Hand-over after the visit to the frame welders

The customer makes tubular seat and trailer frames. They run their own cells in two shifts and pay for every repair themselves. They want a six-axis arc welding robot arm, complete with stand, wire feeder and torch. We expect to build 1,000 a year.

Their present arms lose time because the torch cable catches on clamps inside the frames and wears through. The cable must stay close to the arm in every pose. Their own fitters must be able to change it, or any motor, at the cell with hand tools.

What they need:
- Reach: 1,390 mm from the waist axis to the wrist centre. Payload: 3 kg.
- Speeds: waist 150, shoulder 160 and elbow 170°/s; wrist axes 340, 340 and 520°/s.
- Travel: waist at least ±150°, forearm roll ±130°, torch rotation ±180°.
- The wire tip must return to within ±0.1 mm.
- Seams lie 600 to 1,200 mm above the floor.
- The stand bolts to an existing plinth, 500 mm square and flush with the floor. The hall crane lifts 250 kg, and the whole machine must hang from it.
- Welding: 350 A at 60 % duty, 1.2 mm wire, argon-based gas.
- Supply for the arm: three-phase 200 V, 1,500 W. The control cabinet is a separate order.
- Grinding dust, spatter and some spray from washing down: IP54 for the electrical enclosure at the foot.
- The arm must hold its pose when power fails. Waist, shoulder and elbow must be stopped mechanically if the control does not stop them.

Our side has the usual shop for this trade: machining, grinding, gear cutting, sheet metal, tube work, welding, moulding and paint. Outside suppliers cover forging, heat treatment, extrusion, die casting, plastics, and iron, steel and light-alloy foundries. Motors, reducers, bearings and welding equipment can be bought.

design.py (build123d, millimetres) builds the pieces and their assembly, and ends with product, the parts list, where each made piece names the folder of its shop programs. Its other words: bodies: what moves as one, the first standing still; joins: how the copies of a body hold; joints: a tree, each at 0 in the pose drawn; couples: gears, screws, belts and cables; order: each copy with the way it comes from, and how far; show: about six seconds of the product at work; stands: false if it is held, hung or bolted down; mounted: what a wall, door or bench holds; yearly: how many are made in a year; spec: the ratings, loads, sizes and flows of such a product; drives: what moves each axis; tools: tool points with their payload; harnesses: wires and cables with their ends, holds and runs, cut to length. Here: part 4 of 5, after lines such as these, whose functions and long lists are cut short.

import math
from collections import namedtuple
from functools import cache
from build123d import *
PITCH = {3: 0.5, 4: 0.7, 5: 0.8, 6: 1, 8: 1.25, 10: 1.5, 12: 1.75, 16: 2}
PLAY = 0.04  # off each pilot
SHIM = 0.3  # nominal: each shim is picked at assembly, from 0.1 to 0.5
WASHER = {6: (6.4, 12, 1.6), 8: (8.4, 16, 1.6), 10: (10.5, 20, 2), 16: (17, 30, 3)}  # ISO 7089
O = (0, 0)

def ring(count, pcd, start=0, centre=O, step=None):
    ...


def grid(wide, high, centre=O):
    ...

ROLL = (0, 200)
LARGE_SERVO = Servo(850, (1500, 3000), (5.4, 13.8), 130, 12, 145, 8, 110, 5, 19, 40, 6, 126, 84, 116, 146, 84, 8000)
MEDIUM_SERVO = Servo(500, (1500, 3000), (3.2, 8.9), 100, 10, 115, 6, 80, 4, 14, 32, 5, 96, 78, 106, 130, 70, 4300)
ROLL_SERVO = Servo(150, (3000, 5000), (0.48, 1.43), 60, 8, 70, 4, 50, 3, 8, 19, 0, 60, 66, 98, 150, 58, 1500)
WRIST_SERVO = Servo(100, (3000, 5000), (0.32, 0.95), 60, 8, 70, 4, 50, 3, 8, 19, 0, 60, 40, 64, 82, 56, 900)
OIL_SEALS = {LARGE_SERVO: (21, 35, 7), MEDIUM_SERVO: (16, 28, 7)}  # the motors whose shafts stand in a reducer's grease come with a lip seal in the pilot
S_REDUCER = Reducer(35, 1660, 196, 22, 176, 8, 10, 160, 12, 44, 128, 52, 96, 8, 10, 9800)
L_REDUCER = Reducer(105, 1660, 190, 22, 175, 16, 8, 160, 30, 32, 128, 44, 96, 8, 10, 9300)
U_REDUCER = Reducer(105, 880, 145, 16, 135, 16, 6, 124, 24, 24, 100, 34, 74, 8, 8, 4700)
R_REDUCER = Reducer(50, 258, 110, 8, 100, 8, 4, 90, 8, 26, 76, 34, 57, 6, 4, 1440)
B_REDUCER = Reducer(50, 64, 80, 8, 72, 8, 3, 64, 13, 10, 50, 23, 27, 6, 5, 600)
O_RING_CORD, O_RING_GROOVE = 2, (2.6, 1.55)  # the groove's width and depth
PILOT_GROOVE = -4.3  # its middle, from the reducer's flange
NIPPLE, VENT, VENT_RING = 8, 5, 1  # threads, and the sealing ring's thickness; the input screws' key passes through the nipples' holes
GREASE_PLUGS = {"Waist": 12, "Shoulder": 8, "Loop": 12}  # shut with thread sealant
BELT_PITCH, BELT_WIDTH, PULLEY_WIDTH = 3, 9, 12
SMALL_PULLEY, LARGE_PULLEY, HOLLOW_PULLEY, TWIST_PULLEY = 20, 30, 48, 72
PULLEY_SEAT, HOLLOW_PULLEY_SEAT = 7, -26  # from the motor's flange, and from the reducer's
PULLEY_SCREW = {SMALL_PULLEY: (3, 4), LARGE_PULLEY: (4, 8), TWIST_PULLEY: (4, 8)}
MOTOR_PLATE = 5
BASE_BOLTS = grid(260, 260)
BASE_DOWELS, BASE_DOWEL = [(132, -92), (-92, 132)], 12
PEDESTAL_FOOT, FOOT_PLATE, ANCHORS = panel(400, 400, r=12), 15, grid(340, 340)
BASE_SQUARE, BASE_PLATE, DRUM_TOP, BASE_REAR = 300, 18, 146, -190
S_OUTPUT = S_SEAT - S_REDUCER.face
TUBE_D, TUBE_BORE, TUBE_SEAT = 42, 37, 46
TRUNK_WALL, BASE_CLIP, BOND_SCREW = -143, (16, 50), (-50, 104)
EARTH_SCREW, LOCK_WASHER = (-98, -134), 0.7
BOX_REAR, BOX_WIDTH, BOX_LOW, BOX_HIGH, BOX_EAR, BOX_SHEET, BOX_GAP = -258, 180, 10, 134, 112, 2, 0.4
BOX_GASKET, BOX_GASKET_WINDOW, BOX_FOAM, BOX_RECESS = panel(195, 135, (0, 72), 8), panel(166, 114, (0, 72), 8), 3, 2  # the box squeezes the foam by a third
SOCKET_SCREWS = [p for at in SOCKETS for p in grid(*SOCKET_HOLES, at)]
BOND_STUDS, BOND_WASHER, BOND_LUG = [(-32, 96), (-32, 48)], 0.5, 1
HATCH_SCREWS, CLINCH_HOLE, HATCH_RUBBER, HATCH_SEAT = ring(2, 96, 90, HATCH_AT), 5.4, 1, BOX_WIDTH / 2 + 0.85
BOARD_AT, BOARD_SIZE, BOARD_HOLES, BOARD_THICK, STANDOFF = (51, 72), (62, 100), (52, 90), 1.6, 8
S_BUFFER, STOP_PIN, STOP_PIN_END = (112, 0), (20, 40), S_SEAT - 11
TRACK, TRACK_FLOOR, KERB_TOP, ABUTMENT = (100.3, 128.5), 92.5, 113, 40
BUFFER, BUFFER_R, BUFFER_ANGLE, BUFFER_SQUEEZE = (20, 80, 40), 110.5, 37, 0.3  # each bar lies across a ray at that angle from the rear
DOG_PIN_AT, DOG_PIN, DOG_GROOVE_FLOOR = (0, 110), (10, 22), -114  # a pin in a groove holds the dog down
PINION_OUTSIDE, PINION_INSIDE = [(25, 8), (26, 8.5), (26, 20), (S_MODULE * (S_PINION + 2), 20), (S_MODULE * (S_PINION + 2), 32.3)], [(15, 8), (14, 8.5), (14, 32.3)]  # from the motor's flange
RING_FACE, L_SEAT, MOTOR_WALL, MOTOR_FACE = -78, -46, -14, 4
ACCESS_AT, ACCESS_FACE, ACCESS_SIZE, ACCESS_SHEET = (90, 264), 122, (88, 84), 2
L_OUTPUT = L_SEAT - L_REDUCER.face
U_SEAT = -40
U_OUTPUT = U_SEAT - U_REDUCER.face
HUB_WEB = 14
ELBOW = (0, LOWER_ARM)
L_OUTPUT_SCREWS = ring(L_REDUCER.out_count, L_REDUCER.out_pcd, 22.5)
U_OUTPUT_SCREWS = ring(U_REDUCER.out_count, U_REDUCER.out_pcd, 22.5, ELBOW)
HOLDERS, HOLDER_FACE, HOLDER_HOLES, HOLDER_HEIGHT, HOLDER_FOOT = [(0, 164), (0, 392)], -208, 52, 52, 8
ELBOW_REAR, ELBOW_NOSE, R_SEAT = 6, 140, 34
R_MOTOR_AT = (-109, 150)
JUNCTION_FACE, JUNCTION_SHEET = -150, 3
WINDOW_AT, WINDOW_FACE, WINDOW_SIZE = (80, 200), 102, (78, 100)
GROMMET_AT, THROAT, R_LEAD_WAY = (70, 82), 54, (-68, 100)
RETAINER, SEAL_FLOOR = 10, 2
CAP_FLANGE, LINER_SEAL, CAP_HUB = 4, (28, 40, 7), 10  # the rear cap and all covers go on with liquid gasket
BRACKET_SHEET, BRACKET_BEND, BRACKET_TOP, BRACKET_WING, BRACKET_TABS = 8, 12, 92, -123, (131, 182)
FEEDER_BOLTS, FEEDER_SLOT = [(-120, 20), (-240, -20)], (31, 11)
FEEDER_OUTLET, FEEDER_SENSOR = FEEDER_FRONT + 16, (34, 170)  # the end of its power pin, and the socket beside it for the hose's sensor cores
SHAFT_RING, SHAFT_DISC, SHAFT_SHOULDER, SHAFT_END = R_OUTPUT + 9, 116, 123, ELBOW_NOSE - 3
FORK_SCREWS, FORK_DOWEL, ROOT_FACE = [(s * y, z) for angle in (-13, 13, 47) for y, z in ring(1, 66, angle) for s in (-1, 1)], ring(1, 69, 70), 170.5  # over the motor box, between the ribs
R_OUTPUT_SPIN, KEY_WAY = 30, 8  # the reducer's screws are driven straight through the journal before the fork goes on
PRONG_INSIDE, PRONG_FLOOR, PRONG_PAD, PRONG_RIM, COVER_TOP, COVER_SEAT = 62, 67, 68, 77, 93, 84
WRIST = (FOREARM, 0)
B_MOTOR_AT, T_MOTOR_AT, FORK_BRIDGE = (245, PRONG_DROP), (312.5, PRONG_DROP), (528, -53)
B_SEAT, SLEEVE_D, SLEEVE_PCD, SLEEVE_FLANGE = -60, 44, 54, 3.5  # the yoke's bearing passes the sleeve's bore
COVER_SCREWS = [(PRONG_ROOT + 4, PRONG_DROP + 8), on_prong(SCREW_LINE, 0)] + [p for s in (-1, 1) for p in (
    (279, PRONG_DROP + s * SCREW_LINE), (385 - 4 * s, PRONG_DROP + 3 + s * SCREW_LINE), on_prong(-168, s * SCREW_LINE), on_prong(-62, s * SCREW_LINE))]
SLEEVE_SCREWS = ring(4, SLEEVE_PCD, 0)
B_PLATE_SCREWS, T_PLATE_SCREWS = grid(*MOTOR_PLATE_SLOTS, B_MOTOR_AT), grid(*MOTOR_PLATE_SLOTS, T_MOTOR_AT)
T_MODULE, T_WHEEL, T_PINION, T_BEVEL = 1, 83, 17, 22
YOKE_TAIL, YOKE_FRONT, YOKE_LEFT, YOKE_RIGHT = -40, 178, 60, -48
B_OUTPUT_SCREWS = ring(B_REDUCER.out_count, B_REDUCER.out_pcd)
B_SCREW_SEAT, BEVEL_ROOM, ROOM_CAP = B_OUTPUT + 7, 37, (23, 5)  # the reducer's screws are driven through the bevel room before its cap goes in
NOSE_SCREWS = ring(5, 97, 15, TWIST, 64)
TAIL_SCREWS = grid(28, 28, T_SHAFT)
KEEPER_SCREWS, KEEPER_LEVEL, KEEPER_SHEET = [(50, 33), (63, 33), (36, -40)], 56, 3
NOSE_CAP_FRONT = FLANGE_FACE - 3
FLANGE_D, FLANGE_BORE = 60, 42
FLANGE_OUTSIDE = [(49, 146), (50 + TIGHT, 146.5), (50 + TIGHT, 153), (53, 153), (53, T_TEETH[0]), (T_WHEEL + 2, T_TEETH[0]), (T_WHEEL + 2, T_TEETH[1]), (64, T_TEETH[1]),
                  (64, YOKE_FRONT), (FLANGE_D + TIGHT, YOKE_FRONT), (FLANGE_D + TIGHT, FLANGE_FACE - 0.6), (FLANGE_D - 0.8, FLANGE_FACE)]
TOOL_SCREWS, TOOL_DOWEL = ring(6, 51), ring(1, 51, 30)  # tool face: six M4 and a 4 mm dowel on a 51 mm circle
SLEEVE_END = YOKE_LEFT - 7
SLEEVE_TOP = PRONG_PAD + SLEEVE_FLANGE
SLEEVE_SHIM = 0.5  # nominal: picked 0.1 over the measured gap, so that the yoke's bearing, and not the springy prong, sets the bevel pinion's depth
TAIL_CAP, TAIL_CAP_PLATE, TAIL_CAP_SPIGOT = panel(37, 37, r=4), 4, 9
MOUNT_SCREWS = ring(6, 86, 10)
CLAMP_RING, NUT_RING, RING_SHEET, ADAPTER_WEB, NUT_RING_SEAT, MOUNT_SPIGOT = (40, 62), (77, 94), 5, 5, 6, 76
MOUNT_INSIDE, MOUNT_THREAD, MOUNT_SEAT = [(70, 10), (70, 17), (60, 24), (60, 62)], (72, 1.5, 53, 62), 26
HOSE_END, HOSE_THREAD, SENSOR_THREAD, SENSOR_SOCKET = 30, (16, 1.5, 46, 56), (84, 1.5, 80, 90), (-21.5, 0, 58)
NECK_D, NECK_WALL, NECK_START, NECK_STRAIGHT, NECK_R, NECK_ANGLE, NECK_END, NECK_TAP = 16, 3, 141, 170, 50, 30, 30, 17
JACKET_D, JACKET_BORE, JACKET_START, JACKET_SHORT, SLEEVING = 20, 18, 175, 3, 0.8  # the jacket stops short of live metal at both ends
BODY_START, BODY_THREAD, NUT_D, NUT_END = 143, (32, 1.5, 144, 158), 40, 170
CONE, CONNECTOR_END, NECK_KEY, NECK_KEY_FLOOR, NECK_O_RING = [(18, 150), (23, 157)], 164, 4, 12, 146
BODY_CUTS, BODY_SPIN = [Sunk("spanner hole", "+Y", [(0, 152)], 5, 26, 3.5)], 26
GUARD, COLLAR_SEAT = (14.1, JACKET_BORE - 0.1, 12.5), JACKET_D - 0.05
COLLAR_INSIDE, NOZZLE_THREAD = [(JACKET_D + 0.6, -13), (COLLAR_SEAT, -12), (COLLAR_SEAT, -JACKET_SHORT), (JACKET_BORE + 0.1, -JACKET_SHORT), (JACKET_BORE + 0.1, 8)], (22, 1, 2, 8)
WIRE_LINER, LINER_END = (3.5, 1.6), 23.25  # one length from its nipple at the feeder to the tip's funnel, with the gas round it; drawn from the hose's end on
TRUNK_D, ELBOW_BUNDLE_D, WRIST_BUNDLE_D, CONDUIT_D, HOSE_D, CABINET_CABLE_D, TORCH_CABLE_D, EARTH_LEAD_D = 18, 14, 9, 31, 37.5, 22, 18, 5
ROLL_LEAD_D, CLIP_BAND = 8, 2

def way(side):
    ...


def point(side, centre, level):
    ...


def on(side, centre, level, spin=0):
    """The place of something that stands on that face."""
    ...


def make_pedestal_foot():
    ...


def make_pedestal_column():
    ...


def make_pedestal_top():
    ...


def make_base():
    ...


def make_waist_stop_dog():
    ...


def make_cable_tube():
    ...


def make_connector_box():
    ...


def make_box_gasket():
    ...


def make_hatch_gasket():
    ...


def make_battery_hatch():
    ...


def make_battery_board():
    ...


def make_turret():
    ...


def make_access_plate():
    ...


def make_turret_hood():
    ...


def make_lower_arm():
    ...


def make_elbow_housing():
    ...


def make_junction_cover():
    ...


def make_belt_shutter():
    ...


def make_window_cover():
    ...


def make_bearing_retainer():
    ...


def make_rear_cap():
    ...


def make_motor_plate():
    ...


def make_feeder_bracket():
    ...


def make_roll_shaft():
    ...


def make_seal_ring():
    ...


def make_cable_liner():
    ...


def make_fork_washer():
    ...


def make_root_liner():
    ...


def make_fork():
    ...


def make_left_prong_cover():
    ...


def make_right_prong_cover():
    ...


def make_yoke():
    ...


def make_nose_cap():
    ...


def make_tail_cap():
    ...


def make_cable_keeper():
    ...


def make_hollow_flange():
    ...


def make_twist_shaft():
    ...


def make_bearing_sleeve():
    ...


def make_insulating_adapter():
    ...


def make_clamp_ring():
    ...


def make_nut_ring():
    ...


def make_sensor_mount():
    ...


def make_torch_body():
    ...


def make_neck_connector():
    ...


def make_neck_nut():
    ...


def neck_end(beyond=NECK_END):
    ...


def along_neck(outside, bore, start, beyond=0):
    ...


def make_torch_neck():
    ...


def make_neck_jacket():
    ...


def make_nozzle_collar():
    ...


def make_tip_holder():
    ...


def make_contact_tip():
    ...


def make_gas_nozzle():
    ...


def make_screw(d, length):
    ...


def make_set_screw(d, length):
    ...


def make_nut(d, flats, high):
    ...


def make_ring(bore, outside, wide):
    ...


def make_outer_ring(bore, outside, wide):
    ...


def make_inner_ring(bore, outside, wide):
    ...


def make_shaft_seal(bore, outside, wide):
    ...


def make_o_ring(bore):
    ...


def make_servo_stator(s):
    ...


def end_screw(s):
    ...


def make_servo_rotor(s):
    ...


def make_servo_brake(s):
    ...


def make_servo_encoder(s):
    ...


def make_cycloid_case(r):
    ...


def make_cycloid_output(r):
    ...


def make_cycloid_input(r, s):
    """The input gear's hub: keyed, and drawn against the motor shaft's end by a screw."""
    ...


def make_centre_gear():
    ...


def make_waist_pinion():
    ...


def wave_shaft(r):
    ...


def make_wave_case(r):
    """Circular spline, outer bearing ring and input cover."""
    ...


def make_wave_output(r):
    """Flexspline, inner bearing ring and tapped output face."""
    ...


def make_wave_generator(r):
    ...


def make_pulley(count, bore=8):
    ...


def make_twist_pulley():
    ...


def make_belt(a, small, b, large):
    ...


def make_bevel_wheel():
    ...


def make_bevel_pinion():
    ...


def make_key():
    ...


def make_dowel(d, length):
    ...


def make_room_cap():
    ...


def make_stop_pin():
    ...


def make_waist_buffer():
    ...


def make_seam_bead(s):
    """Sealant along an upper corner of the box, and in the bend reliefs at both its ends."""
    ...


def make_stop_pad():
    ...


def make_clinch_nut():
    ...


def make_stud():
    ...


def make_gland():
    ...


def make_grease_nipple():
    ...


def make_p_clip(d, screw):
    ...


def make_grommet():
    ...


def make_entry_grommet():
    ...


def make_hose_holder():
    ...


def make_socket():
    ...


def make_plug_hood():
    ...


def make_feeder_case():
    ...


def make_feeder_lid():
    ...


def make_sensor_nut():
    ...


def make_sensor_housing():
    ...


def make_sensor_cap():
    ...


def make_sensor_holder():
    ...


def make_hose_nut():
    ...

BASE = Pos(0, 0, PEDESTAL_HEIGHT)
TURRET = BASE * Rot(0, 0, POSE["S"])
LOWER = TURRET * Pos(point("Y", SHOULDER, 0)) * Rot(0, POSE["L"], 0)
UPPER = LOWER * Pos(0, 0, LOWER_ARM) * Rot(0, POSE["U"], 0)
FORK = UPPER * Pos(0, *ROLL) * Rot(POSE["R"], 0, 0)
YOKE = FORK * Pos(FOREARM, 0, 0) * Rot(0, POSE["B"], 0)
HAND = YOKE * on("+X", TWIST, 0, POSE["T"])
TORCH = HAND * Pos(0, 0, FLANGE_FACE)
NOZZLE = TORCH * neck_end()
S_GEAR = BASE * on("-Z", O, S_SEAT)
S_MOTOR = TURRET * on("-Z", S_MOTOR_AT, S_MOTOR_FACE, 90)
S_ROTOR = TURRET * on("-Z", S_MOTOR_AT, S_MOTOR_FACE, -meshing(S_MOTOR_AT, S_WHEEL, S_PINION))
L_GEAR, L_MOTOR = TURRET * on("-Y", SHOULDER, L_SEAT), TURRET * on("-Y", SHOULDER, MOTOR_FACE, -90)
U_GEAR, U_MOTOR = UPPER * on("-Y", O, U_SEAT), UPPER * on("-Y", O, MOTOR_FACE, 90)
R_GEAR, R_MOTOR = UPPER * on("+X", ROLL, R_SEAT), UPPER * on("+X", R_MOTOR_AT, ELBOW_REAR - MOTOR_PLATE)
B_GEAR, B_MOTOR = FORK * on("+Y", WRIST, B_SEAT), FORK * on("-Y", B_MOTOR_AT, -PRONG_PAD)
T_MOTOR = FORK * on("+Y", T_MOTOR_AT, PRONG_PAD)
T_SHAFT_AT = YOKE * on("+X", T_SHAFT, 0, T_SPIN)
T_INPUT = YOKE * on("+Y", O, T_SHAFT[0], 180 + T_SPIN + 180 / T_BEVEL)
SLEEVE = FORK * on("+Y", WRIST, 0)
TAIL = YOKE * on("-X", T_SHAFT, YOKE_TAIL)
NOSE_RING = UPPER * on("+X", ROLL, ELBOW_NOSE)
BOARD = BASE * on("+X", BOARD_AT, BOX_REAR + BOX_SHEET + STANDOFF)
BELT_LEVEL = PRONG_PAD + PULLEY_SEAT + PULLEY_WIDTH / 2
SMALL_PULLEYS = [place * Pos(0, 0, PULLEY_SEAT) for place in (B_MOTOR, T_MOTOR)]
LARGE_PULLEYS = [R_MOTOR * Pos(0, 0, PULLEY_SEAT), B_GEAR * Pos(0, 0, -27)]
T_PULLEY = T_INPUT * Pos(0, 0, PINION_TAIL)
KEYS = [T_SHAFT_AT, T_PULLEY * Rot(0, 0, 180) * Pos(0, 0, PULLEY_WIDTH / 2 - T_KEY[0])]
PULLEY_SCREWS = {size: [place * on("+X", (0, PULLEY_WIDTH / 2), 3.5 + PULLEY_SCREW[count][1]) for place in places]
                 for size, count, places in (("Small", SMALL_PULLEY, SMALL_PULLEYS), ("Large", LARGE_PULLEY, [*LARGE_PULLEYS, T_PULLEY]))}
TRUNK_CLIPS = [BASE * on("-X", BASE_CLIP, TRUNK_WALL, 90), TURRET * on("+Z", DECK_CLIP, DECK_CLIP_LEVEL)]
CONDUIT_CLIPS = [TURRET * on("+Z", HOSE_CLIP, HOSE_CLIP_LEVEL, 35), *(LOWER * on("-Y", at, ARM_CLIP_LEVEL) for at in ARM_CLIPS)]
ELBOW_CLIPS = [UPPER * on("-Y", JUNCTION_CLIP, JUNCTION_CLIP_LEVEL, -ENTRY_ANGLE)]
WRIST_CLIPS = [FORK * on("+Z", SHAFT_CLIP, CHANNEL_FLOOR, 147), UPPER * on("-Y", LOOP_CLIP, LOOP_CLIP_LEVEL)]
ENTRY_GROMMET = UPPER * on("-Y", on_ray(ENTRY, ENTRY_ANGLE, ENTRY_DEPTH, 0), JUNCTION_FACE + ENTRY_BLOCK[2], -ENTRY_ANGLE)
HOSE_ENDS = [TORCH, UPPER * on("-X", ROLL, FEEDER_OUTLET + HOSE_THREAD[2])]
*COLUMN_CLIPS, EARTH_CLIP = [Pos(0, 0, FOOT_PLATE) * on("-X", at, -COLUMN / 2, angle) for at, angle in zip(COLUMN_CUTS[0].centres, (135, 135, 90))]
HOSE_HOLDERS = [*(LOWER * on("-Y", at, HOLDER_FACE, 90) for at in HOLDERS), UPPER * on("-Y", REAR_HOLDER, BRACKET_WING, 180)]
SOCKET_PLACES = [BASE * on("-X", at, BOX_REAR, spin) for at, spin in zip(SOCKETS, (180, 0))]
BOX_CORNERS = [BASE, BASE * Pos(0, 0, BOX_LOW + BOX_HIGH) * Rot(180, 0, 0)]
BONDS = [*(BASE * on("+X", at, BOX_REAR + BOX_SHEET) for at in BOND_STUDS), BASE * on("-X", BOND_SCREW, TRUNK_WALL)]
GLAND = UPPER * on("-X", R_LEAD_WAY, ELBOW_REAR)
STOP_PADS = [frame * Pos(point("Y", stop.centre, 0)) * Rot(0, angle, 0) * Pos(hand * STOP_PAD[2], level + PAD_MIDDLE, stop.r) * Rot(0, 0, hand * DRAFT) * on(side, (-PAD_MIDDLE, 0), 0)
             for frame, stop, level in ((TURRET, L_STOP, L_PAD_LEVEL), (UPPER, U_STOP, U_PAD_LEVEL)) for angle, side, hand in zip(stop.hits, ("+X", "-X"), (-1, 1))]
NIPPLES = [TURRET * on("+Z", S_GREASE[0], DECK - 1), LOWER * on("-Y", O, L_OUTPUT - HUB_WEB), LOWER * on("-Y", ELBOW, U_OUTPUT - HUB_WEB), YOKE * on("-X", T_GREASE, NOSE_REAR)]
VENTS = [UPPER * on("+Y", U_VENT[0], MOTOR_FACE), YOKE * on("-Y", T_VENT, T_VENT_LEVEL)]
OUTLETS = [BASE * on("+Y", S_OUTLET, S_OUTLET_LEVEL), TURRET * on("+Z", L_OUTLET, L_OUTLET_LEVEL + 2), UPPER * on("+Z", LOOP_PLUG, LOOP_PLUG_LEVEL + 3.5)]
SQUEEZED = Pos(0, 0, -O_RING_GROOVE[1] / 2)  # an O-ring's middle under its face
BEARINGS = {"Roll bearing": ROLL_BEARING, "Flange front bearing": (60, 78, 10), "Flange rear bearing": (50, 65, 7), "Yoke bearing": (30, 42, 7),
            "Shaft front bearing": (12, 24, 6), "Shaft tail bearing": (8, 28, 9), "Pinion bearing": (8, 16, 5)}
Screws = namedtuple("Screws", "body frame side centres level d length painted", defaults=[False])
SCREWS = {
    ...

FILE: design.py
    "Bend plate screw": Screws("fork", FORK, "-Y", B_PLATE_SCREWS, -PRONG_PAD - MOTOR_PLATE, 4, 12),
    "Twist motor screw": Screws("fork", T_MOTOR, "-Z", ring(4, WRIST_SERVO.pcd, 45), -WRIST_SERVO.flange, 4, 12),
    "Twist plate screw": Screws("fork", FORK, "+Y", T_PLATE_SCREWS, PRONG_PAD + MOTOR_PLATE, 4, 12),
    "Sleeve screw": Screws("fork", SLEEVE, "+Z", SLEEVE_SCREWS, SLEEVE_TOP, 3, 10),
    "Right cover screw": Screws("fork", FORK, "-Y", COVER_SCREWS, -COVER_SEAT, 4, 16, True),
    "Left cover screw": Screws("fork", FORK, "+Y", COVER_SCREWS, COVER_SEAT, 4, 16, True),
    "Bend output screw": Screws("yoke", YOKE, "+Y", B_OUTPUT_SCREWS, B_SCREW_SEAT, B_REDUCER.out_screw, 16),
    "Nose vent screw": Screws("yoke", VENTS[1], "+Z", [O], VENT_RING, VENT, 8, True),
    "Nose cap screw": Screws("yoke", YOKE, "+X", NOSE_SCREWS, NOSE_CAP_FRONT - 4.5, 4, 25, True),
    "Tail cap screw": Screws("yoke", YOKE, "-X", TAIL_SCREWS, YOKE_TAIL - TAIL_CAP_PLATE, 3, 10, True),
    "Keeper screw": Screws("yoke", YOKE, "+Z", KEEPER_SCREWS, KEEPER_LEVEL + KEEPER_SHEET, 4, 10, True),
    "Shaft end screw": Screws("T shaft", T_SHAFT_AT, "-Z", [O], -31.8, 3, 8),
    "Adapter screw": Screws("flange", TORCH, "+Z", TOOL_SCREWS, ADAPTER_WEB + RING_SHEET, 4, 16),
    "Mount screw": Screws("flange", TORCH, "+Z", MOUNT_SCREWS, MOUNT_SEAT, 4, 25),
}


def screwed(name):
    s = SCREWS[name]
    return [s.frame * on(s.side, at, s.level) * make_screw(s.d, s.length) for at in s.centres]


if __name__ == "__main__":
    assembly = Compound(children=[
        Location() * make_pedestal_foot(),  # Pedestal foot-1
        Pos(0, 0, FOOT_PLATE) * make_pedestal_column(),  # Pedestal column-1
        BASE * make_pedestal_top(),  # Pedestal top-1
        BASE * make_base(),  # Base-1
        BASE * make_cable_tube(),  # Cable tube-1
        BASE * make_connector_box(),  # Connector box-1
        *[place * make_seam_bead(1) for place in BOX_CORNERS],  # Left-hand seam bead
        *[place * make_seam_bead(-1) for place in BOX_CORNERS],  # Right-hand seam bead
        BASE * on("+X", O, BASE_REAR + BOX_RECESS - BOX_FOAM) * make_box_gasket(),  # Box gasket-1
        BASE * on("-Y", O, BOX_WIDTH / 2 + HATCH_RUBBER) * make_hatch_gasket(),  # Hatch gasket-1
        BASE * on("-Y", O, HATCH_SEAT + BOX_SHEET) * make_battery_hatch(),  # Battery hatch-1
        BOARD * make_battery_board(),  # Battery board-1
        TURRET * make_turret(),  # Turret-1
        TURRET * make_turret_hood(),  # Turret hood-1
        S_ROTOR * make_waist_pinion(),  # Waist pinion-1
        TURRET * on("-Y", O, ACCESS_FACE + ACCESS_SHEET) * make_access_plate(),  # Access plate-1
        LOWER * make_lower_arm(),  # Lower arm-1
        UPPER * make_elbow_housing(),  # Elbow housing-1
        UPPER * make_feeder_bracket(),  # Feeder bracket-1
        UPPER * make_feeder_case(),  # Feeder case-1
        UPPER * make_feeder_lid(),  # Feeder lid-1
        UPPER * on("-Y", O, JUNCTION_FACE) * make_junction_cover(),  # Junction cover-1
        UPPER * on("-Y", O, WINDOW_FACE + JUNCTION_SHEET) * make_window_cover(),  # Window cover-1
        NOSE_RING * make_bearing_retainer(),  # Bearing retainer-1
        UPPER * on("-X", ROLL, ELBOW_REAR) * make_rear_cap(),  # Rear cap-1
        UPPER * on("+X", O, ELBOW_REAR) * make_belt_shutter(),  # Belt shutter-1
        FORK * make_roll_shaft(),  # Roll shaft-1
        FORK * on("+X", O, 0) * make_seal_ring(),  # Seal ring-1
        FORK * make_fork(),  # Fork-1
        FORK * make_right_prong_cover(),  # Right prong cover-1
        FORK * make_left_prong_cover(),  # Left prong cover-1
        FORK * on("+X", O, 0) * make_cable_liner(),  # Cable liner-1
        FORK * on("+X", O, 0) * make_root_liner(),  # Root liner-1
        SLEEVE * make_bearing_sleeve(),  # Bearing sleeve-1
        YOKE * make_yoke(),  # Yoke-1
        YOKE * make_nose_cap(),  # Nose cap-1
        TAIL * make_tail_cap(),  # Tail cap-1
        YOKE * Pos(0, 0, KEEPER_LEVEL) * make_cable_keeper(),  # Cable keeper-1
        T_SHAFT_AT * make_twist_shaft(),  # Twist shaft-1
        *[place * make_key() for place in KEYS],  # Key
        T_SHAFT_AT * Rot(180, 0, 0) * make_bevel_wheel(),  # Bevel wheel-1
        T_INPUT * make_bevel_pinion(),  # Bevel pinion-1
        HAND * make_hollow_flange(),  # Hollow flange-1
        TORCH * make_insulating_adapter(),  # Insulating adapter-1
        TORCH * Pos(0, 0, ADAPTER_WEB) * make_clamp_ring(),  # Clamp ring-1
        TORCH * Pos(0, 0, NUT_RING_SEAT - RING_SHEET) * make_nut_ring(),  # Nut ring-1
        TORCH * make_sensor_mount(),  # Sensor mount-1
        TORCH * make_sensor_nut(),  # Sensor nut-1
        TORCH * make_sensor_housing(),  # Sensor housing-1
        TORCH * make_sensor_cap(),  # Sensor cap-1
        TORCH * make_sensor_holder(),  # Sensor holder-1
        *[place * make_hose_nut() for place in HOSE_ENDS],  # Hose nut
        TORCH * Rot(0, 0, BODY_SPIN) * make_torch_body(),  # Torch body-1
        TORCH * make_neck_nut(),  # Neck nut-1
        TORCH * make_neck_connector(),  # Neck connector-1
        TORCH * make_torch_neck(),  # Torch neck-1
        TORCH * along_neck(NECK_D + 2 * SLEEVING, NECK_D, CONNECTOR_END),  # Neck sleeve-1
        TORCH * make_neck_jacket(),  # Neck jacket-1
        TORCH * along_neck(*WIRE_LINER, HOSE_END, LINER_END),  # Wire liner-1
        TORCH * Pos(0, 0, NECK_O_RING) * make_o_ring(NECK_D),  # Neck O-ring-1
        NOZZLE * make_nozzle_collar(),  # Nozzle collar-1
        NOZZLE * make_ring(*GUARD),  # Spatter guard-1
        NOZZLE * make_tip_holder(),  # Tip holder-1
        NOZZLE * make_contact_tip(),  # Contact tip-1
        NOZZLE * make_gas_nozzle(),  # Gas nozzle-1
        *[place * make_motor_plate() for place in (R_MOTOR, B_MOTOR, T_MOTOR)],  # Motor plate
        S_MOTOR * make_servo_stator(MEDIUM_SERVO),  # Waist motor stator-1
        S_ROTOR * make_servo_rotor(MEDIUM_SERVO),  # Waist motor rotor-1
        S_MOTOR * make_servo_brake(MEDIUM_SERVO),  # Waist motor brake-1
        S_MOTOR * make_servo_encoder(MEDIUM_SERVO),  # Waist motor encoder-1
        S_MOTOR * on("-Z", O, MEDIUM_SERVO.spigot) * make_shaft_seal(*OIL_SEALS[MEDIUM_SERVO]),  # Waist motor seal-1
        L_MOTOR * make_servo_stator(LARGE_SERVO),  # Shoulder motor stator-1
        L_MOTOR * make_servo_rotor(LARGE_SERVO),  # Shoulder motor rotor-1
        L_MOTOR * make_servo_brake(LARGE_SERVO),  # Shoulder motor brake-1
        L_MOTOR * make_servo_encoder(LARGE_SERVO),  # Shoulder motor encoder-1
        L_MOTOR * on("-Z", O, LARGE_SERVO.spigot) * make_shaft_seal(*OIL_SEALS[LARGE_SERVO]),  # Shoulder motor seal-1
        U_MOTOR * make_servo_stator(MEDIUM_SERVO),  # Elbow motor stator-1
        U_MOTOR * make_servo_rotor(MEDIUM_SERVO),  # Elbow motor rotor-1
        U_MOTOR * make_servo_brake(MEDIUM_SERVO),  # Elbow motor brake-1
        U_MOTOR * make_servo_encoder(MEDIUM_SERVO),  # Elbow motor encoder-1
        U_MOTOR * on("-Z", O, MEDIUM_SERVO.spigot) * make_shaft_seal(*OIL_SEALS[MEDIUM_SERVO]),  # Elbow motor seal-1
        R_MOTOR * make_servo_stator(ROLL_SERVO),  # Roll motor stator-1
        R_MOTOR * make_servo_rotor(ROLL_SERVO),  # Roll motor rotor-1
        R_MOTOR * make_servo_brake(ROLL_SERVO),  # Roll motor brake-1
        R_MOTOR * make_servo_encoder(ROLL_SERVO),  # Roll motor encoder-1
        B_MOTOR * make_servo_stator(WRIST_SERVO),  # Bend motor stator-1
        B_MOTOR * make_servo_rotor(WRIST_SERVO),  # Bend motor rotor-1
        B_MOTOR * make_servo_brake(WRIST_SERVO),  # Bend motor brake-1
        B_MOTOR * make_servo_encoder(WRIST_SERVO),  # Bend motor encoder-1
        T_MOTOR * make_servo_stator(WRIST_SERVO),  # Twist motor stator-1
        T_MOTOR * make_servo_rotor(WRIST_SERVO),  # Twist motor rotor-1
        T_MOTOR * make_servo_brake(WRIST_SERVO),  # Twist motor brake-1
        T_MOTOR * make_servo_encoder(WRIST_SERVO),  # Twist motor encoder-1
        S_GEAR * Rot(0, 0, 22.5) * make_cycloid_case(S_REDUCER),  # Waist reducer case-1
        S_GEAR * make_cycloid_output(S_REDUCER),  # Waist reducer output-1
        S_GEAR * make_centre_gear(),  # Waist reducer input-1
        S_GEAR * Pos(0, 0, S_REDUCER.nose - 6) * make_shaft_seal(S_REDUCER.out - PLAY, S_REDUCER.out + 14, 6),  # Waist reducer seal-1
        S_GEAR * Pos(0, 0, S_REDUCER.face) * SQUEEZED * make_o_ring(S_REDUCER.out_pcd - 24),  # Waist output O-ring-1
        S_MOTOR * SQUEEZED * make_o_ring(MEDIUM_SERVO.pilot + 5),  # Waist motor O-ring-1
        L_GEAR * make_cycloid_case(L_REDUCER),  # Shoulder reducer case-1
        LOWER * on("-Y", O, L_SEAT) * make_cycloid_output(L_REDUCER),  # Shoulder reducer output-1
        L_GEAR * Rot(0, 0, -90) * make_cycloid_input(L_REDUCER, LARGE_SERVO),  # Shoulder reducer input-1
        L_GEAR * Pos(0, 0, L_REDUCER.nose - 6) * make_shaft_seal(L_REDUCER.out - PLAY, L_REDUCER.out + 14, 6),  # Shoulder reducer seal-1
        L_GEAR * Pos(0, 0, L_REDUCER.face) * SQUEEZED * make_o_ring(L_REDUCER.out_pcd - 24),  # Shoulder output O-ring-1
        L_MOTOR * SQUEEZED * make_o_ring(LARGE_SERVO.pilot + 5),  # Shoulder motor O-ring-1
        U_GEAR * make_cycloid_case(U_REDUCER),  # Elbow reducer case-1
        LOWER * on("-Y", ELBOW, U_SEAT) * make_cycloid_output(U_REDUCER),  # Elbow reducer output-1
        U_GEAR * Rot(0, 0, 90) * make_cycloid_input(U_REDUCER, MEDIUM_SERVO),  # Elbow reducer input-1
        U_GEAR * Pos(0, 0, U_REDUCER.nose - 6) * make_shaft_seal(U_REDUCER.out - PLAY, U_REDUCER.out + 14, 6),  # Elbow reducer seal-1
        U_GEAR * Pos(0, 0, U_REDUCER.face) * SQUEEZED * make_o_ring(U_REDUCER.out_pcd - 24),  # Elbow output O-ring-1
        U_MOTOR * SQUEEZED * make_o_ring(MEDIUM_SERVO.pilot + 5),  # Elbow motor O-ring-1
        R_GEAR * make_wave_case(R_REDUCER),  # Roll reducer case-1
        FORK * on("+X", O, R_SEAT, R_OUTPUT_SPIN) * make_wave_output(R_REDUCER),  # Roll reducer output-1
        R_GEAR * make_wave_generator(R_REDUCER),  # Roll reducer input-1
        B_GEAR * make_wave_case(B_REDUCER),  # Bend reducer case-1
        YOKE * on("+Y", O, B_SEAT) * make_wave_output(B_REDUCER),  # Bend reducer output-1
        B_GEAR * make_wave_generator(B_REDUCER),  # Bend reducer input-1
        YOKE * on("+Y", O, ROOM_CAP[0]) * make_room_cap(),  # Room cap-1
        FORK * on("+X", O, SHAFT_SHOULDER) * make_outer_ring(*BEARINGS["Roll bearing"]),  # Roll bearing outer ring-1
        FORK * on("+X", O, SHAFT_SHOULDER) * make_inner_ring(*BEARINGS["Roll bearing"]),  # Roll bearing inner ring-1
        HAND * Pos(0, 0, YOKE_FRONT) * make_outer_ring(*BEARINGS["Flange front bearing"]),  # Flange front bearing outer ring-1
        HAND * Pos(0, 0, YOKE_FRONT) * make_inner_ring(*BEARINGS["Flange front bearing"]),  # Flange front bearing inner ring-1
        HAND * Pos(0, 0, FLANGE_OUTSIDE[0][1]) * make_outer_ring(*BEARINGS["Flange rear bearing"]),  # Flange rear bearing outer ring-1
        HAND * Pos(0, 0, FLANGE_OUTSIDE[0][1]) * make_inner_ring(*BEARINGS["Flange rear bearing"]),  # Flange rear bearing inner ring-1
        SLEEVE * Pos(0, 0, SLEEVE_END) * make_outer_ring(*BEARINGS["Yoke bearing"]),  # Yoke bearing outer ring-1
        SLEEVE * Pos(0, 0, SLEEVE_END) * make_inner_ring(*BEARINGS["Yoke bearing"]),  # Yoke bearing inner ring-1
        T_SHAFT_AT * Pos(0, 0, 147) * make_outer_ring(*BEARINGS["Shaft front bearing"]),  # Shaft front bearing outer ring-1
        T_SHAFT_AT * Pos(0, 0, 147) * make_inner_ring(*BEARINGS["Shaft front bearing"]),  # Shaft front bearing inner ring-1
        T_SHAFT_AT * Pos(0, 0, YOKE_TAIL + TAIL_CAP_SPIGOT) * make_outer_ring(*BEARINGS["Shaft tail bearing"]),  # Shaft tail bearing outer ring-1
        T_SHAFT_AT * Pos(0, 0, YOKE_TAIL + TAIL_CAP_SPIGOT) * make_inner_ring(*BEARINGS["Shaft tail bearing"]),  # Shaft tail bearing inner ring-1
        *[SLEEVE * Pos(0, 0, z) * make_outer_ring(*BEARINGS["Pinion bearing"]) for z in (57, 69)],  # Pinion bearing outer ring
        *[SLEEVE * Pos(0, 0, z) * make_inner_ring(*BEARINGS["Pinion bearing"]) for z in (57, 69)],  # Pinion bearing inner ring
        BASE * Pos(0, 0, 184) * make_shaft_seal(TUBE_D, 55, 8),  # Tube seal-1
        NOSE_RING * Pos(0, 0, SEAL_FLOOR) * make_shaft_seal(90, 110, 8),  # Roll seal-1
        UPPER * on("-X", ROLL, ELBOW_REAR - CAP_HUB) * make_shaft_seal(*LINER_SEAL),  # Liner seal-1
        HAND * Pos(0, 0, NOSE_CAP_FRONT - 8) * make_shaft_seal(FLANGE_D, 72, 8),  # Flange seal-1
        *[place * make_pulley(SMALL_PULLEY) for place in SMALL_PULLEYS],  # Small pulley
        *[place * make_pulley(LARGE_PULLEY) for place in LARGE_PULLEYS],  # Large pulley
        R_GEAR * Pos(0, 0, HOLLOW_PULLEY_SEAT) * make_pulley(HOLLOW_PULLEY, wave_shaft(R_REDUCER)),  # Hollow pulley-1
        T_PULLEY * make_twist_pulley(),  # Twist pulley-1
        *[place * make_set_screw(*PULLEY_SCREW[SMALL_PULLEY]) for place in PULLEY_SCREWS["Small"]],  # Small pulley screw
        *[place * make_set_screw(*PULLEY_SCREW[LARGE_PULLEY]) for place in PULLEY_SCREWS["Large"]],  # Large pulley screw
        UPPER * on("+X", O, ELBOW_REAR - MOTOR_PLATE + PULLEY_SEAT + PULLEY_WIDTH / 2) * make_belt(R_MOTOR_AT, LARGE_PULLEY, ROLL, HOLLOW_PULLEY),  # Roll belt-1
        FORK * on("-Y", O, -BELT_LEVEL) * make_belt(B_MOTOR_AT, SMALL_PULLEY, WRIST, LARGE_PULLEY),  # Bend belt-1
        FORK * on("-Y", O, BELT_LEVEL) * make_belt(T_MOTOR_AT, SMALL_PULLEY, WRIST, TWIST_PULLEY),  # Twist belt-1
        *[BASE * Pos(*at, BASE_PLATE - 1) * make_ring(*WASHER[16]) for at in BASE_BOLTS],  # Base washer
        *[LOWER * on("-Y", at, L_OUTPUT - HUB_WEB) * make_ring(*WASHER[10]) for at in L_OUTPUT_SCREWS],  # Shoulder washer
        *[LOWER * on("-Y", at, U_OUTPUT - HUB_WEB) * make_ring(*WASHER[8]) for at in U_OUTPUT_SCREWS],  # Elbow washer
        *[FORK * on("+X", at, ROOT_FACE) * make_fork_washer() for at in FORK_SCREWS],  # Fork washer
        *[place * Pos(0, 0, -BOX_SHEET) * make_stud() for place in BONDS[:2]],  # Earth stud

        *[place * make_ring(4.3, 8, BOND_WASHER) for place in BONDS],  # Bond washer
        *[place * Pos(0, 0, BOND_WASHER + BOND_LUG) * make_nut(4, 7, 3.2) for place in BONDS[:2]],  # Bond nut
        *[BASE * on("-Y", at, BOX_WIDTH / 2 - BOX_SHEET) * make_clinch_nut() for at in HATCH_SCREWS],  # Hatch nut
        BASE * Pos(*EARTH_SCREW, BASE_PLATE - 1) * make_ring(6.4, 11, LOCK_WASHER),  # Earth lock washer-1
        S_ROTOR * Pos(0, 0, PINION_OUTSIDE[-1][1]) * make_ring(5.3, 15, 1.2),  # Pinion washer-1
        T_SHAFT_AT * Pos(0, 0, -31.8) * make_ring(3.2, 9, 0.8),  # Shaft washer-1
        TORCH * Pos(*TOOL_DOWEL[0], -5) * make_dowel(4, 10),  # Tool dowel-1
        FORK * on("+X", FORK_DOWEL[0], SHAFT_END - 7) * make_dowel(5, 12),  # Fork dowel-1
        *[BASE * Pos(*at, -14) * make_dowel(BASE_DOWEL, 24) for at in BASE_DOWELS],  # Base dowel
        BASE * on("-Z", *ring(1, S_REDUCER.out_pcd), S_OUTPUT + 10) * make_dowel(10, 20),  # Waist dowel-1
        LOWER * on("-Y", *ring(1, L_REDUCER.out_pcd), L_OUTPUT + 10) * make_dowel(10, 20),  # Shoulder dowel-1
        LOWER * on("-Y", *ring(1, U_REDUCER.out_pcd, 0, ELBOW), U_OUTPUT + 8) * make_dowel(8, 16),  # Elbow dowel-1
        S_GEAR * Pos(0, 0, PILOT_GROOVE) * make_o_ring(S_REDUCER.pilot - 3),  # Waist case O-ring-1
        L_GEAR * Pos(0, 0, PILOT_GROOVE) * make_o_ring(L_REDUCER.pilot - 3),  # Shoulder case O-ring-1
        U_GEAR * Pos(0, 0, PILOT_GROOVE) * make_o_ring(U_REDUCER.pilot - 3),  # Elbow case O-ring-1
        *[place * make_ring(VENT + 0.2, 9, VENT_RING) for place in VENTS],  # Vent ring
        OUTLETS[0] * make_set_screw(GREASE_PLUGS["Waist"], 10),  # Waist grease plug-1
        OUTLETS[1] * make_set_screw(GREASE_PLUGS["Shoulder"], 10),  # Shoulder grease plug-1
        OUTLETS[2] * make_set_screw(GREASE_PLUGS["Loop"], 10),  # Loop grease plug-1
        HAND * Pos(0, 0, FLANGE_OUTSIDE[0][1] - SHIM) * make_ring(58, 64.8, SHIM),  # Flange shim-1
        T_SHAFT_AT * Pos(0, 0, -22) * make_ring(8.1, 14, SHIM),  # Wheel shim-1
        T_INPUT * Pos(0, 0, 17 - SHIM) * make_ring(8.1, 10, SHIM),  # Pinion shim-1
        SLEEVE * Pos(0, 0, YOKE_LEFT) * make_ring(30.1, 33, SLEEVE_SHIM),  # Sleeve shim-1
        *[UPPER * on("-Z", at, BRACKET_TOP - BRACKET_SHEET) * make_ring(*WASHER[10]) for at in FEEDER_BOLTS],  # Feeder washer
        *[BASE * on("+X", at, BOX_REAR + BOX_SHEET) * make_nut(4, 7, 3.2) for at in SOCKET_SCREWS],  # Socket nut
        TURRET * Pos(*S_BUFFER, STOP_PIN_END) * make_stop_pin(),  # Waist stop pin-1
        BASE * make_waist_stop_dog(),  # Waist stop dog-1
        BASE * on("+X", DOG_PIN_AT, TRUNK_WALL) * make_dowel(*DOG_PIN),  # Dog pin-1
        *[BASE * Rot(0, 0, s * BUFFER_ANGLE) * Pos(-BUFFER_R, 0, TRACK_FLOOR) * make_waist_buffer() for s in (-1, 1)],  # Waist buffer
        *[place * make_stop_pad() for place in STOP_PADS],  # Stop pad
        *[place * make_grease_nipple() for place in NIPPLES],  # Grease nipple
        *[BOARD * Pos(*at, -STANDOFF) * make_nut(3, 5.5, STANDOFF) for at in grid(*BOARD_HOLES)],  # Standoff
        *[place * make_socket() for place in SOCKET_PLACES],  # Socket
        *[place * make_plug_hood() for place in SOCKET_PLACES],  # Plug hood
        *[place * make_p_clip(TRUNK_D, 5) for place in TRUNK_CLIPS],  # Trunk clip
        *[place * Pos(0, 0, CLIP_BAND) * make_screw(5, 10) for place in TRUNK_CLIPS],  # Trunk clip screw
        *[place * make_p_clip(CONDUIT_D, 6) for place in CONDUIT_CLIPS],  # Conduit clip
        *[place * Pos(0, 0, CLIP_BAND) * make_screw(6, 12) for place in CONDUIT_CLIPS],  # Conduit clip screw
        *[place * make_p_clip(CABINET_CABLE_D, 6) for place in COLUMN_CLIPS],  # Column clip
        *[place * Pos(0, 0, CLIP_BAND) * make_screw(6, 12) for place in COLUMN_CLIPS],  # Column clip screw
        EARTH_CLIP * make_p_clip(EARTH_LEAD_D, 6),  # Earth clip-1
        EARTH_CLIP * Pos(0, 0, CLIP_BAND) * make_screw(6, 12),  # Earth clip screw-1
        ELBOW_CLIPS[0] * make_p_clip(ELBOW_BUNDLE_D, 6),  # Elbow clip-1
        ELBOW_CLIPS[0] * Pos(0, 0, CLIP_BAND) * make_screw(6, 12),  # Elbow clip screw-1
        *[place * make_p_clip(WRIST_BUNDLE_D, 4) for place in WRIST_CLIPS],  # Wrist clip
        *[place * Pos(0, 0, CLIP_BAND) * make_screw(4, 8) for place in WRIST_CLIPS],  # Wrist clip screw
        ENTRY_GROMMET * make_entry_grommet(),  # Entry grommet-1
        UPPER * on("+Y", GROMMET_AT, THROAT) * make_grommet(),  # Grommet-1
        GLAND * make_gland(),  # Gland-1
        *[place * make_hose_holder() for place in HOSE_HOLDERS],  # Hose holder
        *[HOSE_HOLDERS[2] * on("-Z", at, -BRACKET_SHEET) * make_nut(8, 13, 6.8) for at in ring(2, HOLDER_HOLES)],  # Holder nut
        *screwed("Base bolt"),  # Base bolt
        *screwed("Earth screw"),  # Earth screw
        *screwed("Waist output screw"),  # Waist output screw
        *screwed("Box screw"),  # Box screw
        *screwed("Socket screw"),  # Socket screw
        *screwed("Standoff screw"),  # Standoff screw
        *screwed("Hatch screw"),  # Hatch screw
        *screwed("Bond screw"),  # Bond screw
        *screwed("Board screw"),  # Board screw
        *screwed("Waist case screw"),  # Waist case screw
        *screwed("Waist motor screw"),  # Waist motor screw
        *screwed("Waist pinion screw"),  # Waist pinion screw
        *screwed("Hood screw"),  # Hood screw
        *screwed("Access plate screw"),  # Access plate screw
        *screwed("Lug screw"),  # Lug screw
        *screwed("Shoulder case screw"),  # Shoulder case screw
        *screwed("Shoulder motor screw"),  # Shoulder motor screw
        *screwed("Shoulder input screw"),  # Shoulder input screw
        *screwed("Shoulder output screw"),  # Shoulder output screw
        *screwed("Elbow output screw"),  # Elbow output screw
        *screwed("Holder screw"),  # Holder screw
        *screwed("Elbow case screw"),  # Elbow case screw
        *screwed("Elbow motor screw"),  # Elbow motor screw
        *screwed("Elbow vent screw"),  # Elbow vent screw
        *screwed("Elbow input screw"),  # Elbow input screw
        *screwed("Junction cover screw"),  # Junction cover screw
        *screwed("Window cover screw"),  # Window cover screw
        *screwed("Retainer screw"),  # Retainer screw
        *screwed("Roll case screw"),  # Roll case screw
        *screwed("Roll motor screw"),  # Roll motor screw
        *screwed("Roll plate screw"),  # Roll plate screw
        *screwed("Rear cap screw"),  # Rear cap screw
        *screwed("Bracket screw"),  # Bracket screw
        *screwed("Feeder bolt"),  # Feeder bolt
        *screwed("Rear holder screw"),  # Rear holder screw
        *screwed("Roll output screw"),  # Roll output screw
        *screwed("Fork screw"),  # Fork screw
        *screwed("Bend case screw"),  # Bend case screw
        *screwed("Bend motor screw"),  # Bend motor screw
        *screwed("Bend plate screw"),  # Bend plate screw
        *screwed("Twist motor screw"),  # Twist motor screw
        *screwed("Twist plate screw"),  # Twist plate screw
        *screwed("Sleeve screw"),  # Sleeve screw
        *screwed("Right cover screw"),  # Right cover screw
        *screwed("Left cover screw"),  # Left cover screw
        *screwed("Bend output screw"),  # Bend output screw
        *screwed("Nose cap screw"),  # Nose cap screw
        *screwed("Nose vent screw"),  # Nose vent screw
        *screwed("Tail cap screw"),  # Tail cap screw
        *screwed("Keeper screw"),  # Keeper screw
        *screwed("Shaft end screw"),  # Shaft end screw
        *screwed("Adapter screw"),  # Adapter screw
        *screwed("Mount screw"),  # Mount screw
    ])


# Product

BLUE, WHITE = "#6aaaf2 paint", "#e4e4e0 paint"
AXES = dict(zip("SLURBT", ("Waist", "Shoulder", "Elbow", "Roll", "Bend", "Twist")))
SERVOS = dict(zip("SLURBT", (MEDIUM_SERVO, LARGE_SERVO, MEDIUM_SERVO, ROLL_SERVO, WRIST_SERVO, WRIST_SERVO)))
MOTORS = dict(zip("SLURBT", (S_MOTOR, L_MOTOR, U_MOTOR, R_MOTOR, B_MOTOR, T_MOTOR)))
REDUCERS = dict(zip("SLURB", (S_REDUCER, L_REDUCER, U_REDUCER, R_REDUCER, B_REDUCER)))
REDUCER_GRAMS = {"S": (5200, 1100), "L": (6300, 150), "U": (3250, 170), "R": (450, 260), "B": (200, 90)}  # of the output side and the input


def spot(frame, *place):
    return list((frame * Pos(*place)).position)


def aim(frame, side):
    return list((frame * Pos(way(side) if isinstance(side, str) else side)).position - frame.position)


def thread(male, d, start, end, pitch=None, centre=O, axis="Z"):
    return {"male": male, "d": d, "pitch": pitch or PITCH[d], "from": list(point(axis, centre, start)), "to": list(point(axis, centre, end))}


def fine(male, size):
    return thread(male, size[0], size[2], size[3], size[1])


def bought(name, material, finish, grams, threads=None, **more):
    return {"bought": name, "material": material, "finish": finish, "grams": round(grams, 2), **({"threads": threads} if threads else {}), **more}


def copies(names):
    """The copies that a list of names stands for: all screws of a kind, the first copy, or those numbered ("Stop pad 1 2")."""
    found = []
    for name in names.split(", "):
        numbers = [word for word in name.split() if word.isdigit()]
        piece = " ".join(word for word in name.split() if not word.isdigit())
        found += [name] if name[0] == "@" else [f"{piece}-{n}" for n in numbers or range(1, len(SCREWS[piece].centres) + 1 if piece in SCREWS else 2)]
    return found


MADE = {
    "Pedestal foot": ("mild steel S235", WHITE), "Pedestal column": ("mild steel S235", WHITE), "Pedestal top": ("mild steel S235", WHITE),
    "Base": ("cast iron", BLUE), "Cable tube": ("steel C45", "blackened steel"), "Connector box": ("steel DC01", BLUE), "Battery board": ("FR4", "green plastic"),
    "Turret": ("ductile iron", BLUE), "Turret hood": ("aluminium A356", BLUE), "Access plate": ("steel DC01", BLUE), "Waist pinion": ("case-hardening steel 16MnCr5", "steel"),
    "Lower arm": ("aluminium A356", BLUE), "Elbow housing": ("aluminium A356", BLUE), "Rear cap": ("aluminium A356", BLUE), "Bearing retainer": ("aluminium 6061-T6", BLUE),
    "Junction cover": ("aluminium 5052-H32", BLUE), "Window cover": ("aluminium 5052-H32", BLUE), "Feeder bracket": ("mild steel S235", "black paint"),
    "Motor plate": ("mild steel S235", "zinc steel"), "Roll shaft": ("ductile iron", "blackened steel"), "Cable liner": ("acetal (POM)", "black plastic"),
    "Fork": ("aluminium A356", BLUE), "Right prong cover": ("aluminium A356", BLUE), "Left prong cover": ("aluminium A356", BLUE), "Bearing sleeve": ("steel C45", "blackened steel"),
    "Yoke": ("aluminium A356", BLUE), "Nose cap": ("aluminium 6061-T6", BLUE), "Tail cap": ("aluminium 6061-T6", BLUE), "Cable keeper": ("mild steel S235", BLUE),
    "Twist shaft": ("alloy steel 42CrMo4", "steel"), "Hollow flange": ("alloy steel 42CrMo4", "steel"),
    "Insulating adapter": ("phenolic laminate", "#3a2a2a plastic"), "Sensor mount": ("aluminium 6061-T6", "#26262a paint"), "Torch body": ("phenolic laminate", "#cfd1d3 paint"), "Neck connector": ("brass C360", "brass"),
    "Torch neck": ("copper", "copper"), "Nozzle collar": ("brass C360", "nickel"), "Tip holder": ("brass C360", "brass"), "Contact tip": ("copper", "copper"), "Gas nozzle": ("copper", "copper"),
    "Neck nut": ("brass C360", "brass"), "Neck jacket": ("stainless steel 304", "polished stainless steel"), "Seal ring": ("bearing steel 100Cr6", "ground steel"), "Battery hatch": ("steel DC01", BLUE),
    "Waist stop dog": ("steel C45", "blackened steel"), "Box gasket": ("foam", "black rubber"), "Hatch gasket": ("rubber", "black rubber"), "Belt shutter": ("steel DC01", "zinc steel"),
    "Root liner": ("acetal (POM)", "black plastic"), "Clamp ring": ("mild steel S235", "zinc steel"), "Nut ring": ("mild steel S235", "zinc steel"), "Fork washer": ("steel C45", "zinc steel"),
}
pieces = {name: {"folder": name.lower().replace(" ", "_"), "material": material, "finish": finish} for name, (material, finish) in MADE.items()}
pieces["Sensor mount"]["threads"] = [fine(True, MOUNT_THREAD)]
pieces["Neck nut"]["threads"] = [fine(False, BODY_THREAD)]
pieces["Torch neck"]["set"] = pieces["Neck jacket"]["set"] = True
pieces["Torch neck"]["threads"] = [{"male": False, "d": 12, "pitch": PITCH[12], "from": spot(neck_end(), 0, 0, -NECK_TAP), "to": spot(neck_end(), 0, 0, 0)}]
pieces["Tip holder"]["threads"] = [thread(True, 12, -15, -3), thread(False, 6, 21.5, 31)]
pieces["Contact tip"]["threads"] = [thread(True, 6, 23, 29)]
pieces["Nozzle collar"]["threads"] = [fine(True, NOZZLE_THREAD)]
pieces["Gas nozzle"]["threads"] = [fine(False, NOZZLE_THREAD)]

for axis, s in SERVOS.items():
    unit = f"AC servo motor 200 V {s.watts} W, {s.rpm[0]} rpm rated and {s.rpm[1]} at most, {s.torque[0]} N m rated and {s.torque[1]} peak, {s.square} mm flange, with {'shaft oil seal, ' * (s in OIL_SEALS)}24 V holding brake and 17-bit absolute encoder"
    pieces[f"{AXES[axis]} motor stator"] = bought(unit, "steel", "#2a2a28 paint", 0.58 * s.grams)
    pieces[f"{AXES[axis]} motor rotor"] = bought(unit, "steel", "steel", 0.2 * s.grams, s.key and [thread(False, end_screw(s), s.reach - 15, s.reach)])
    pieces[f"{AXES[axis]} motor brake"] = bought(unit, "steel", "#2a2a28 paint", 0.18 * s.grams)
    pieces[f"{AXES[axis]} motor encoder"] = bought(unit, "PBT-GF30", "#2a2a28 plastic" if s.key else "#a3283c plastic", 0.04 * s.grams)
    if s in OIL_SEALS:
        pieces[f"{AXES[axis]} motor seal"] = bought(unit, "rubber NBR", "black rubber", 6)
for axis, r in REDUCERS.items():
    cycloid = axis in "SLU"
    unit = f"{'hollow ' * (axis in 'SR')}{'cycloidal' if cycloid else 'strain wave'} reducer {r.od} mm, {r.ratio} to 1, with {'angular contact main bearings' if cycloid else 'crossed roller bearing'} for a moment of {r.moment} N m"
    tapped = [thread(False, r.out_screw, r.face - 2 * r.out_screw, r.face, centre=at) for at in ring(r.out_count, r.out_pcd, 22.5 * cycloid)]
    output, given = REDUCER_GRAMS[axis]
    pieces[f"{AXES[axis]} reducer case"] = bought(unit, "alloy steel", BLUE if axis in "LU" else "grey steel", r.grams - output - given)
    pieces[f"{AXES[axis]} reducer output"] = bought(unit, "alloy steel", "ground steel", output, tapped)
    pieces[f"{AXES[axis]} reducer input"] = bought(unit, "alloy steel", "bright steel", given)
    if cycloid:
        pieces[f"{AXES[axis]} reducer seal"] = bought(unit, "rubber NBR", "black rubber", 20)
        pieces[f"{AXES[axis]} output O-ring"] = {"bought": f"ORING {r.out_pcd - 24}x{O_RING_CORD}"}
        pieces[f"{AXES[axis]} case O-ring"] = {"bought": f"ORING {r.pilot - 3}x{O_RING_CORD}"}
        pieces[f"{AXES[axis]} dowel"] = {"bought": f"ISO2338 {r.out_screw}x{2 * r.out_screw}"}
        pieces[f"{AXES[axis]} motor O-ring"] = {"bought": f"ORING {SERVOS[axis].pilot + 5}x{O_RING_CORD}"}
for name, d in GREASE_PLUGS.items():
    pieces[f"{name} grease plug"] = bought(f"hexagon socket screw plug M{d} x 10", "brass", "brass", 0.055 * d * d, [thread(True, d, -10, 0)])
for name, (bore, outside, wide) in BEARINGS.items():
    unit, grams = f"sealed ball bearing {bore} x {outside} x {wide}", 0.005 * wide * (outside ** 2 - bore ** 2)
    pieces[f"{name} outer ring"] = bought(unit, "bearing steel", "ground steel", 0.75 * grams)
    pieces[f"{name} inner ring"] = bought(unit, "bearing steel", "ground steel", 0.25 * grams)
for name, s in SCREWS.items():
    pieces[name] = {"bought": f"ISO4762 M{s.d}x{s.length}", "finish": BLUE if s.painted else "zinc steel" if name in ("Mount screw", "Lug screw", "Earth screw", "Bond screw", "Hood screw") else "blackened steel"}
CLIPS = {"Column": (COLUMN_CLIPS, CABINET_CABLE_D, 6), "Trunk": (TRUNK_CLIPS, TRUNK_D, 5), "Conduit": (CONDUIT_CLIPS, CONDUIT_D, 6), "Elbow": (ELBOW_CLIPS, ELBOW_BUNDLE_D, 6),
         "Wrist": (WRIST_CLIPS, WRIST_BUNDLE_D, 4), "Earth": ([EARTH_CLIP], EARTH_LEAD_D, 6)}
for name, (_, d, screw) in CLIPS.items():
    pieces[f"{name} clip"] = bought(f"harness clamp for {d} mm, band 12 wide, rubber-lined steel, M{screw}", "steel", "black rubber", 2 + 0.45 * d)
    pieces[f"{name} clip screw"] = {"bought": f"ISO4762 M{screw}x{2 * screw}"}

SENSOR = "torch collision sensor with ball seat, 24 V break contact on an M8 socket, and insulated 350 A power pin with keyed cone"
FEEDER, BEVELS = "robot wire feeder, four rolls, 42 V motor, with encoder, gas valve and insulated foot", f"lapped mitre gear set, module {T_MODULE}, {T_BEVEL} teeth, case hardened"
pieces.update({
    "Sensor nut": bought(SENSOR, "aluminium", "aluminium", 80, [thread(False, MOUNT_THREAD[0], 51, 64, MOUNT_THREAD[1])]), "Sensor housing": bought(SENSOR, "aluminium", "#303034 paint", 200, [fine(False, SENSOR_THREAD)]),
    "Sensor cap": bought(SENSOR, "aluminium", "aluminium", 280, [fine(True, SENSOR_THREAD)]), "Sensor holder": bought(SENSOR, "brass", "black plastic", 300, [thread(True, BODY_THREAD[0], BODY_START, 155.5, BODY_THREAD[1]), fine(True, HOSE_THREAD)]),
    "Hose nut": bought("crimped end of the torch hose with union nut M16 x 1.5, insulated", "brass", "black plastic", 42, [fine(False, HOSE_THREAD)]),
    "Feeder case": bought(FEEDER, "PA6-GF30", "#2c2c28 plastic", 4600, [thread(False, 10, BRACKET_TOP, BRACKET_TOP + 30, centre=at) for at in FEEDER_BOLTS]
                          + [thread(True, HOSE_THREAD[0], FEEDER_OUTLET - 10, FEEDER_OUTLET, HOSE_THREAD[1], ROLL, "X")]),
    "Feeder lid": bought(FEEDER, "PC", "#8a8a80 plastic", 70),
    "Bevel wheel": bought("bored wheel of a " + BEVELS, "alloy steel", "steel", 17), "Bevel pinion": bought("pinion shaft of a " + BEVELS, "alloy steel", "steel", 26),
    "Small pulley": bought(f"timing pulley round-tooth 3 mm, {SMALL_PULLEY} teeth, bore 8", "aluminium", "aluminium", 7, [thread(False, 3, 4, 8, centre=(0, PULLEY_WIDTH / 2), axis="X")]),
    "Large pulley": bought(f"timing pulley round-tooth 3 mm, {LARGE_PULLEY} teeth, bore 8", "aluminium", "aluminium", 18, [thread(False, 4, 4, 13, centre=(0, PULLEY_WIDTH / 2), axis="X")]),
    "Hollow pulley": bought(f"timing pulley round-tooth 3 mm, {HOLLOW_PULLEY} teeth, bore 38", "steel", "blackened steel", 42),
    "Twist pulley": bought(f"timing pulley round-tooth 3 mm, {TWIST_PULLEY} teeth, bore 8 with keyway", "aluminium", "aluminium", 82, [thread(False, 4, 4, 13, centre=(0, PULLEY_WIDTH / 2), axis="X")]),
    "Roll belt": bought("timing belt round-tooth 3 mm, 9 wide, endless, 357 long, 119 teeth", "rubber", "black rubber", 7, flexible=True),
    "Bend belt": bought("timing belt round-tooth 3 mm, 9 wide, endless, 873 long, 291 teeth", "rubber", "black rubber", 17, flexible=True),
    "Twist belt": bought("timing belt round-tooth 3 mm, 9 wide, endless, 804 long, 268 teeth", "rubber", "black rubber", 16, flexible=True),
    "Tube seal": bought("shaft seal 42 x 55 x 8", "rubber NBR", "black rubber", 12), "Roll seal": bought("shaft seal 90 x 110 x 8", "rubber NBR", "black rubber", 40),
    "Flange seal": bought("shaft seal 60 x 72 x 8", "rubber NBR", "black rubber", 16), "Liner seal": bought("shaft seal 28 x 40 x 7", "rubber NBR", "black rubber", 7),
    "Small pulley screw": {"bought": "ISO4026 M3x4"}, "Large pulley screw": {"bought": "ISO4026 M4x8"}, "Socket nut": {"bought": "ISO4032 M4"}, "Feeder washer": {"bought": "ISO7089 M10"},
    **{f"{name} shim": bought(f"shim ring {size} x {SHIM}", "steel", "steel", grams) for name, size, grams in (("Flange", "58 x 65", 1.5), ("Wheel", "8 x 14", 0.2), ("Pinion", "8 x 10", 0.06))},
    "Sleeve shim": bought(f"shim ring 30 x 33 x {SLEEVE_SHIM}", "steel", "steel", 0.6),
    "Vent ring": bought("copper sealing washer DIN 7603 A 5 x 9", "copper", "copper", 0.4),
    "Neck sleeve": bought("silicone-coated glass braid sleeving, 16 mm, wall 0.8", "silicone", "white plastic", 14, flexible=True),
    "Spatter guard": bought("ceramic insulating bush 14 x 18 x 12.5", "ceramic", "white ceramic", 4),
    "Wire liner": bought("spiral wire liner 3.5 x 1.6 for 1.2 mm welding wire", "spring steel", "steel", 15, flexible=True),
    "Neck O-ring": {"bought": f"ORING {NECK_D}x{O_RING_CORD}"}, "Tool dowel": {"bought": "ISO2338 4x10"}, "Holder nut": {"bought": "ISO4032 M8"},
    "Base washer": {"bought": "ISO7089 M16", "finish": "brass"}, "Key": bought("parallel key DIN 6885 A 2 x 2 x 10", "steel", "steel", 0.3),
    "Shoulder washer": {"bought": "ISO7089 M10", "finish": BLUE}, "Elbow washer": {"bought": "ISO7089 M8", "finish": BLUE},  # hardened, 300 HV
    "Base dowel": {"bought": f"ISO2338 {BASE_DOWEL}x24"}, "Fork dowel": {"bought": "ISO2338 5x12"}, "Gland": {"bought": "GLAND M16"},
    "Earth stud": {"bought": "STUD M4x10"}, "Bond nut": {"bought": "ISO4032 M4"}, "Hatch nut": {"bought": "CLINCH M4"},
    "Bond washer": bought("serrated lock washer DIN 6798 A M4", "spring steel", "zinc steel", 0.15), "Room cap": bought("sealing cap 37 x 5", "rubber NBR", "black rubber", 5),
    "Earth lock washer": bought("serrated lock washer DIN 6798 A M6", "spring steel", "zinc steel", 0.3),
    "Pinion washer": bought("large washer ISO 7093 M5", "steel", "zinc steel", 1.4), "Shaft washer": bought("large washer ISO 7093 M3", "steel", "zinc steel", 0.35),
    "Waist stop pin": bought("hardened parallel pin ISO 8734 20 x 40", "alloy steel", "ground steel", 98), "Waist buffer": bought("polyurethane spring bar 20 x 40 x 80, 95 Shore A", "TPU", "black rubber", 76),
    "Dog pin": {"bought": "ISO2338 10x22"}, "Entry grommet": bought("slit strain-relief grommet 30 x 24 x 12 for 14 mm", "rubber", "black rubber", 8),
    **{f"{hand}-hand seam bead": bought("polyurethane seam sealant, gunned in", "rubber", BLUE, 2) for hand in ("Left", "Right")},
    "Stop pad": bought("polyurethane buffer pad 30 x 16 x 8, 95 Shore A", "TPU", "black rubber", 4.5),
    "Grease nipple": bought("grease nipple DIN 71412 A M8", "steel", "zinc steel", 5, [thread(True, NIPPLE, -8, 0)]),
    "Standoff": bought("hexagon standoff M3 x 8, tapped through", "brass", "nickel", 1.3, [thread(False, 3, 0, STANDOFF)]),
    "Socket": bought("heavy-duty bulkhead socket, size 10 B, 42 crimp contacts and earth, 250 V 10 A, coded, IP65, with flange gasket and one locking lever", "aluminium", "aluminium", 190),
    "Plug hood": bought("heavy-duty plug hood, size 10 B, 42 poles, coded", "aluminium", "aluminium", 230),
    "Grommet": bought("rubber grommet 14 x 20 x 6", "rubber", "black rubber", 3), "Hose holder": bought("hinged conduit clamp, size 36, with foot", "PA6", "#26262a plastic", 260),
})


def motor(axis, parts="stator brake encoder seal"):
    return ", ".join(f"{AXES[axis]} motor {part}" for part in parts.split() if part != "seal" or SERVOS[axis] in OIL_SEALS)


def whole_motor(axis):
    return motor(axis, "stator rotor brake encoder seal")


def reducer(axis):
    return ", ".join(f"{AXES[axis]} reducer {part}" for part in ("case", "output", "input", "seal")[:4 if axis in "SLU" else 3])


SIX, EIGHT = "1 2 3 4 5 6", "1 2 3 4 5 6 7 8"
BODIES = {
    "base": "Pedestal foot, Pedestal column, Pedestal top, Base, Waist reducer output, Waist stop dog, Dog pin, Waist buffer 1 2",
    "turret": f"Turret, Turret hood, Access plate, {motor('S')}, {motor('L')}, Waist reducer case, Waist reducer seal, Shoulder reducer case, Shoulder reducer seal, Waist motor O-ring, Shoulder motor O-ring, "
              "Waist case O-ring, Shoulder case O-ring, Shoulder grease plug, Tube seal, Waist stop pin, Stop pad 1 2, Grease nipple 1, Trunk clip 2, Trunk clip screw 2, Conduit clip 1, Conduit clip screw 1",
    "lower arm": "Lower arm, Shoulder reducer output, Elbow reducer output, Shoulder output O-ring, Elbow output O-ring, Shoulder dowel, Elbow dowel, Grease nipple 2 3, Conduit clip 2, Conduit clip screw 2, Hose holder 1 2, "
                 f"Shoulder washer {EIGHT}, Elbow washer {EIGHT}",
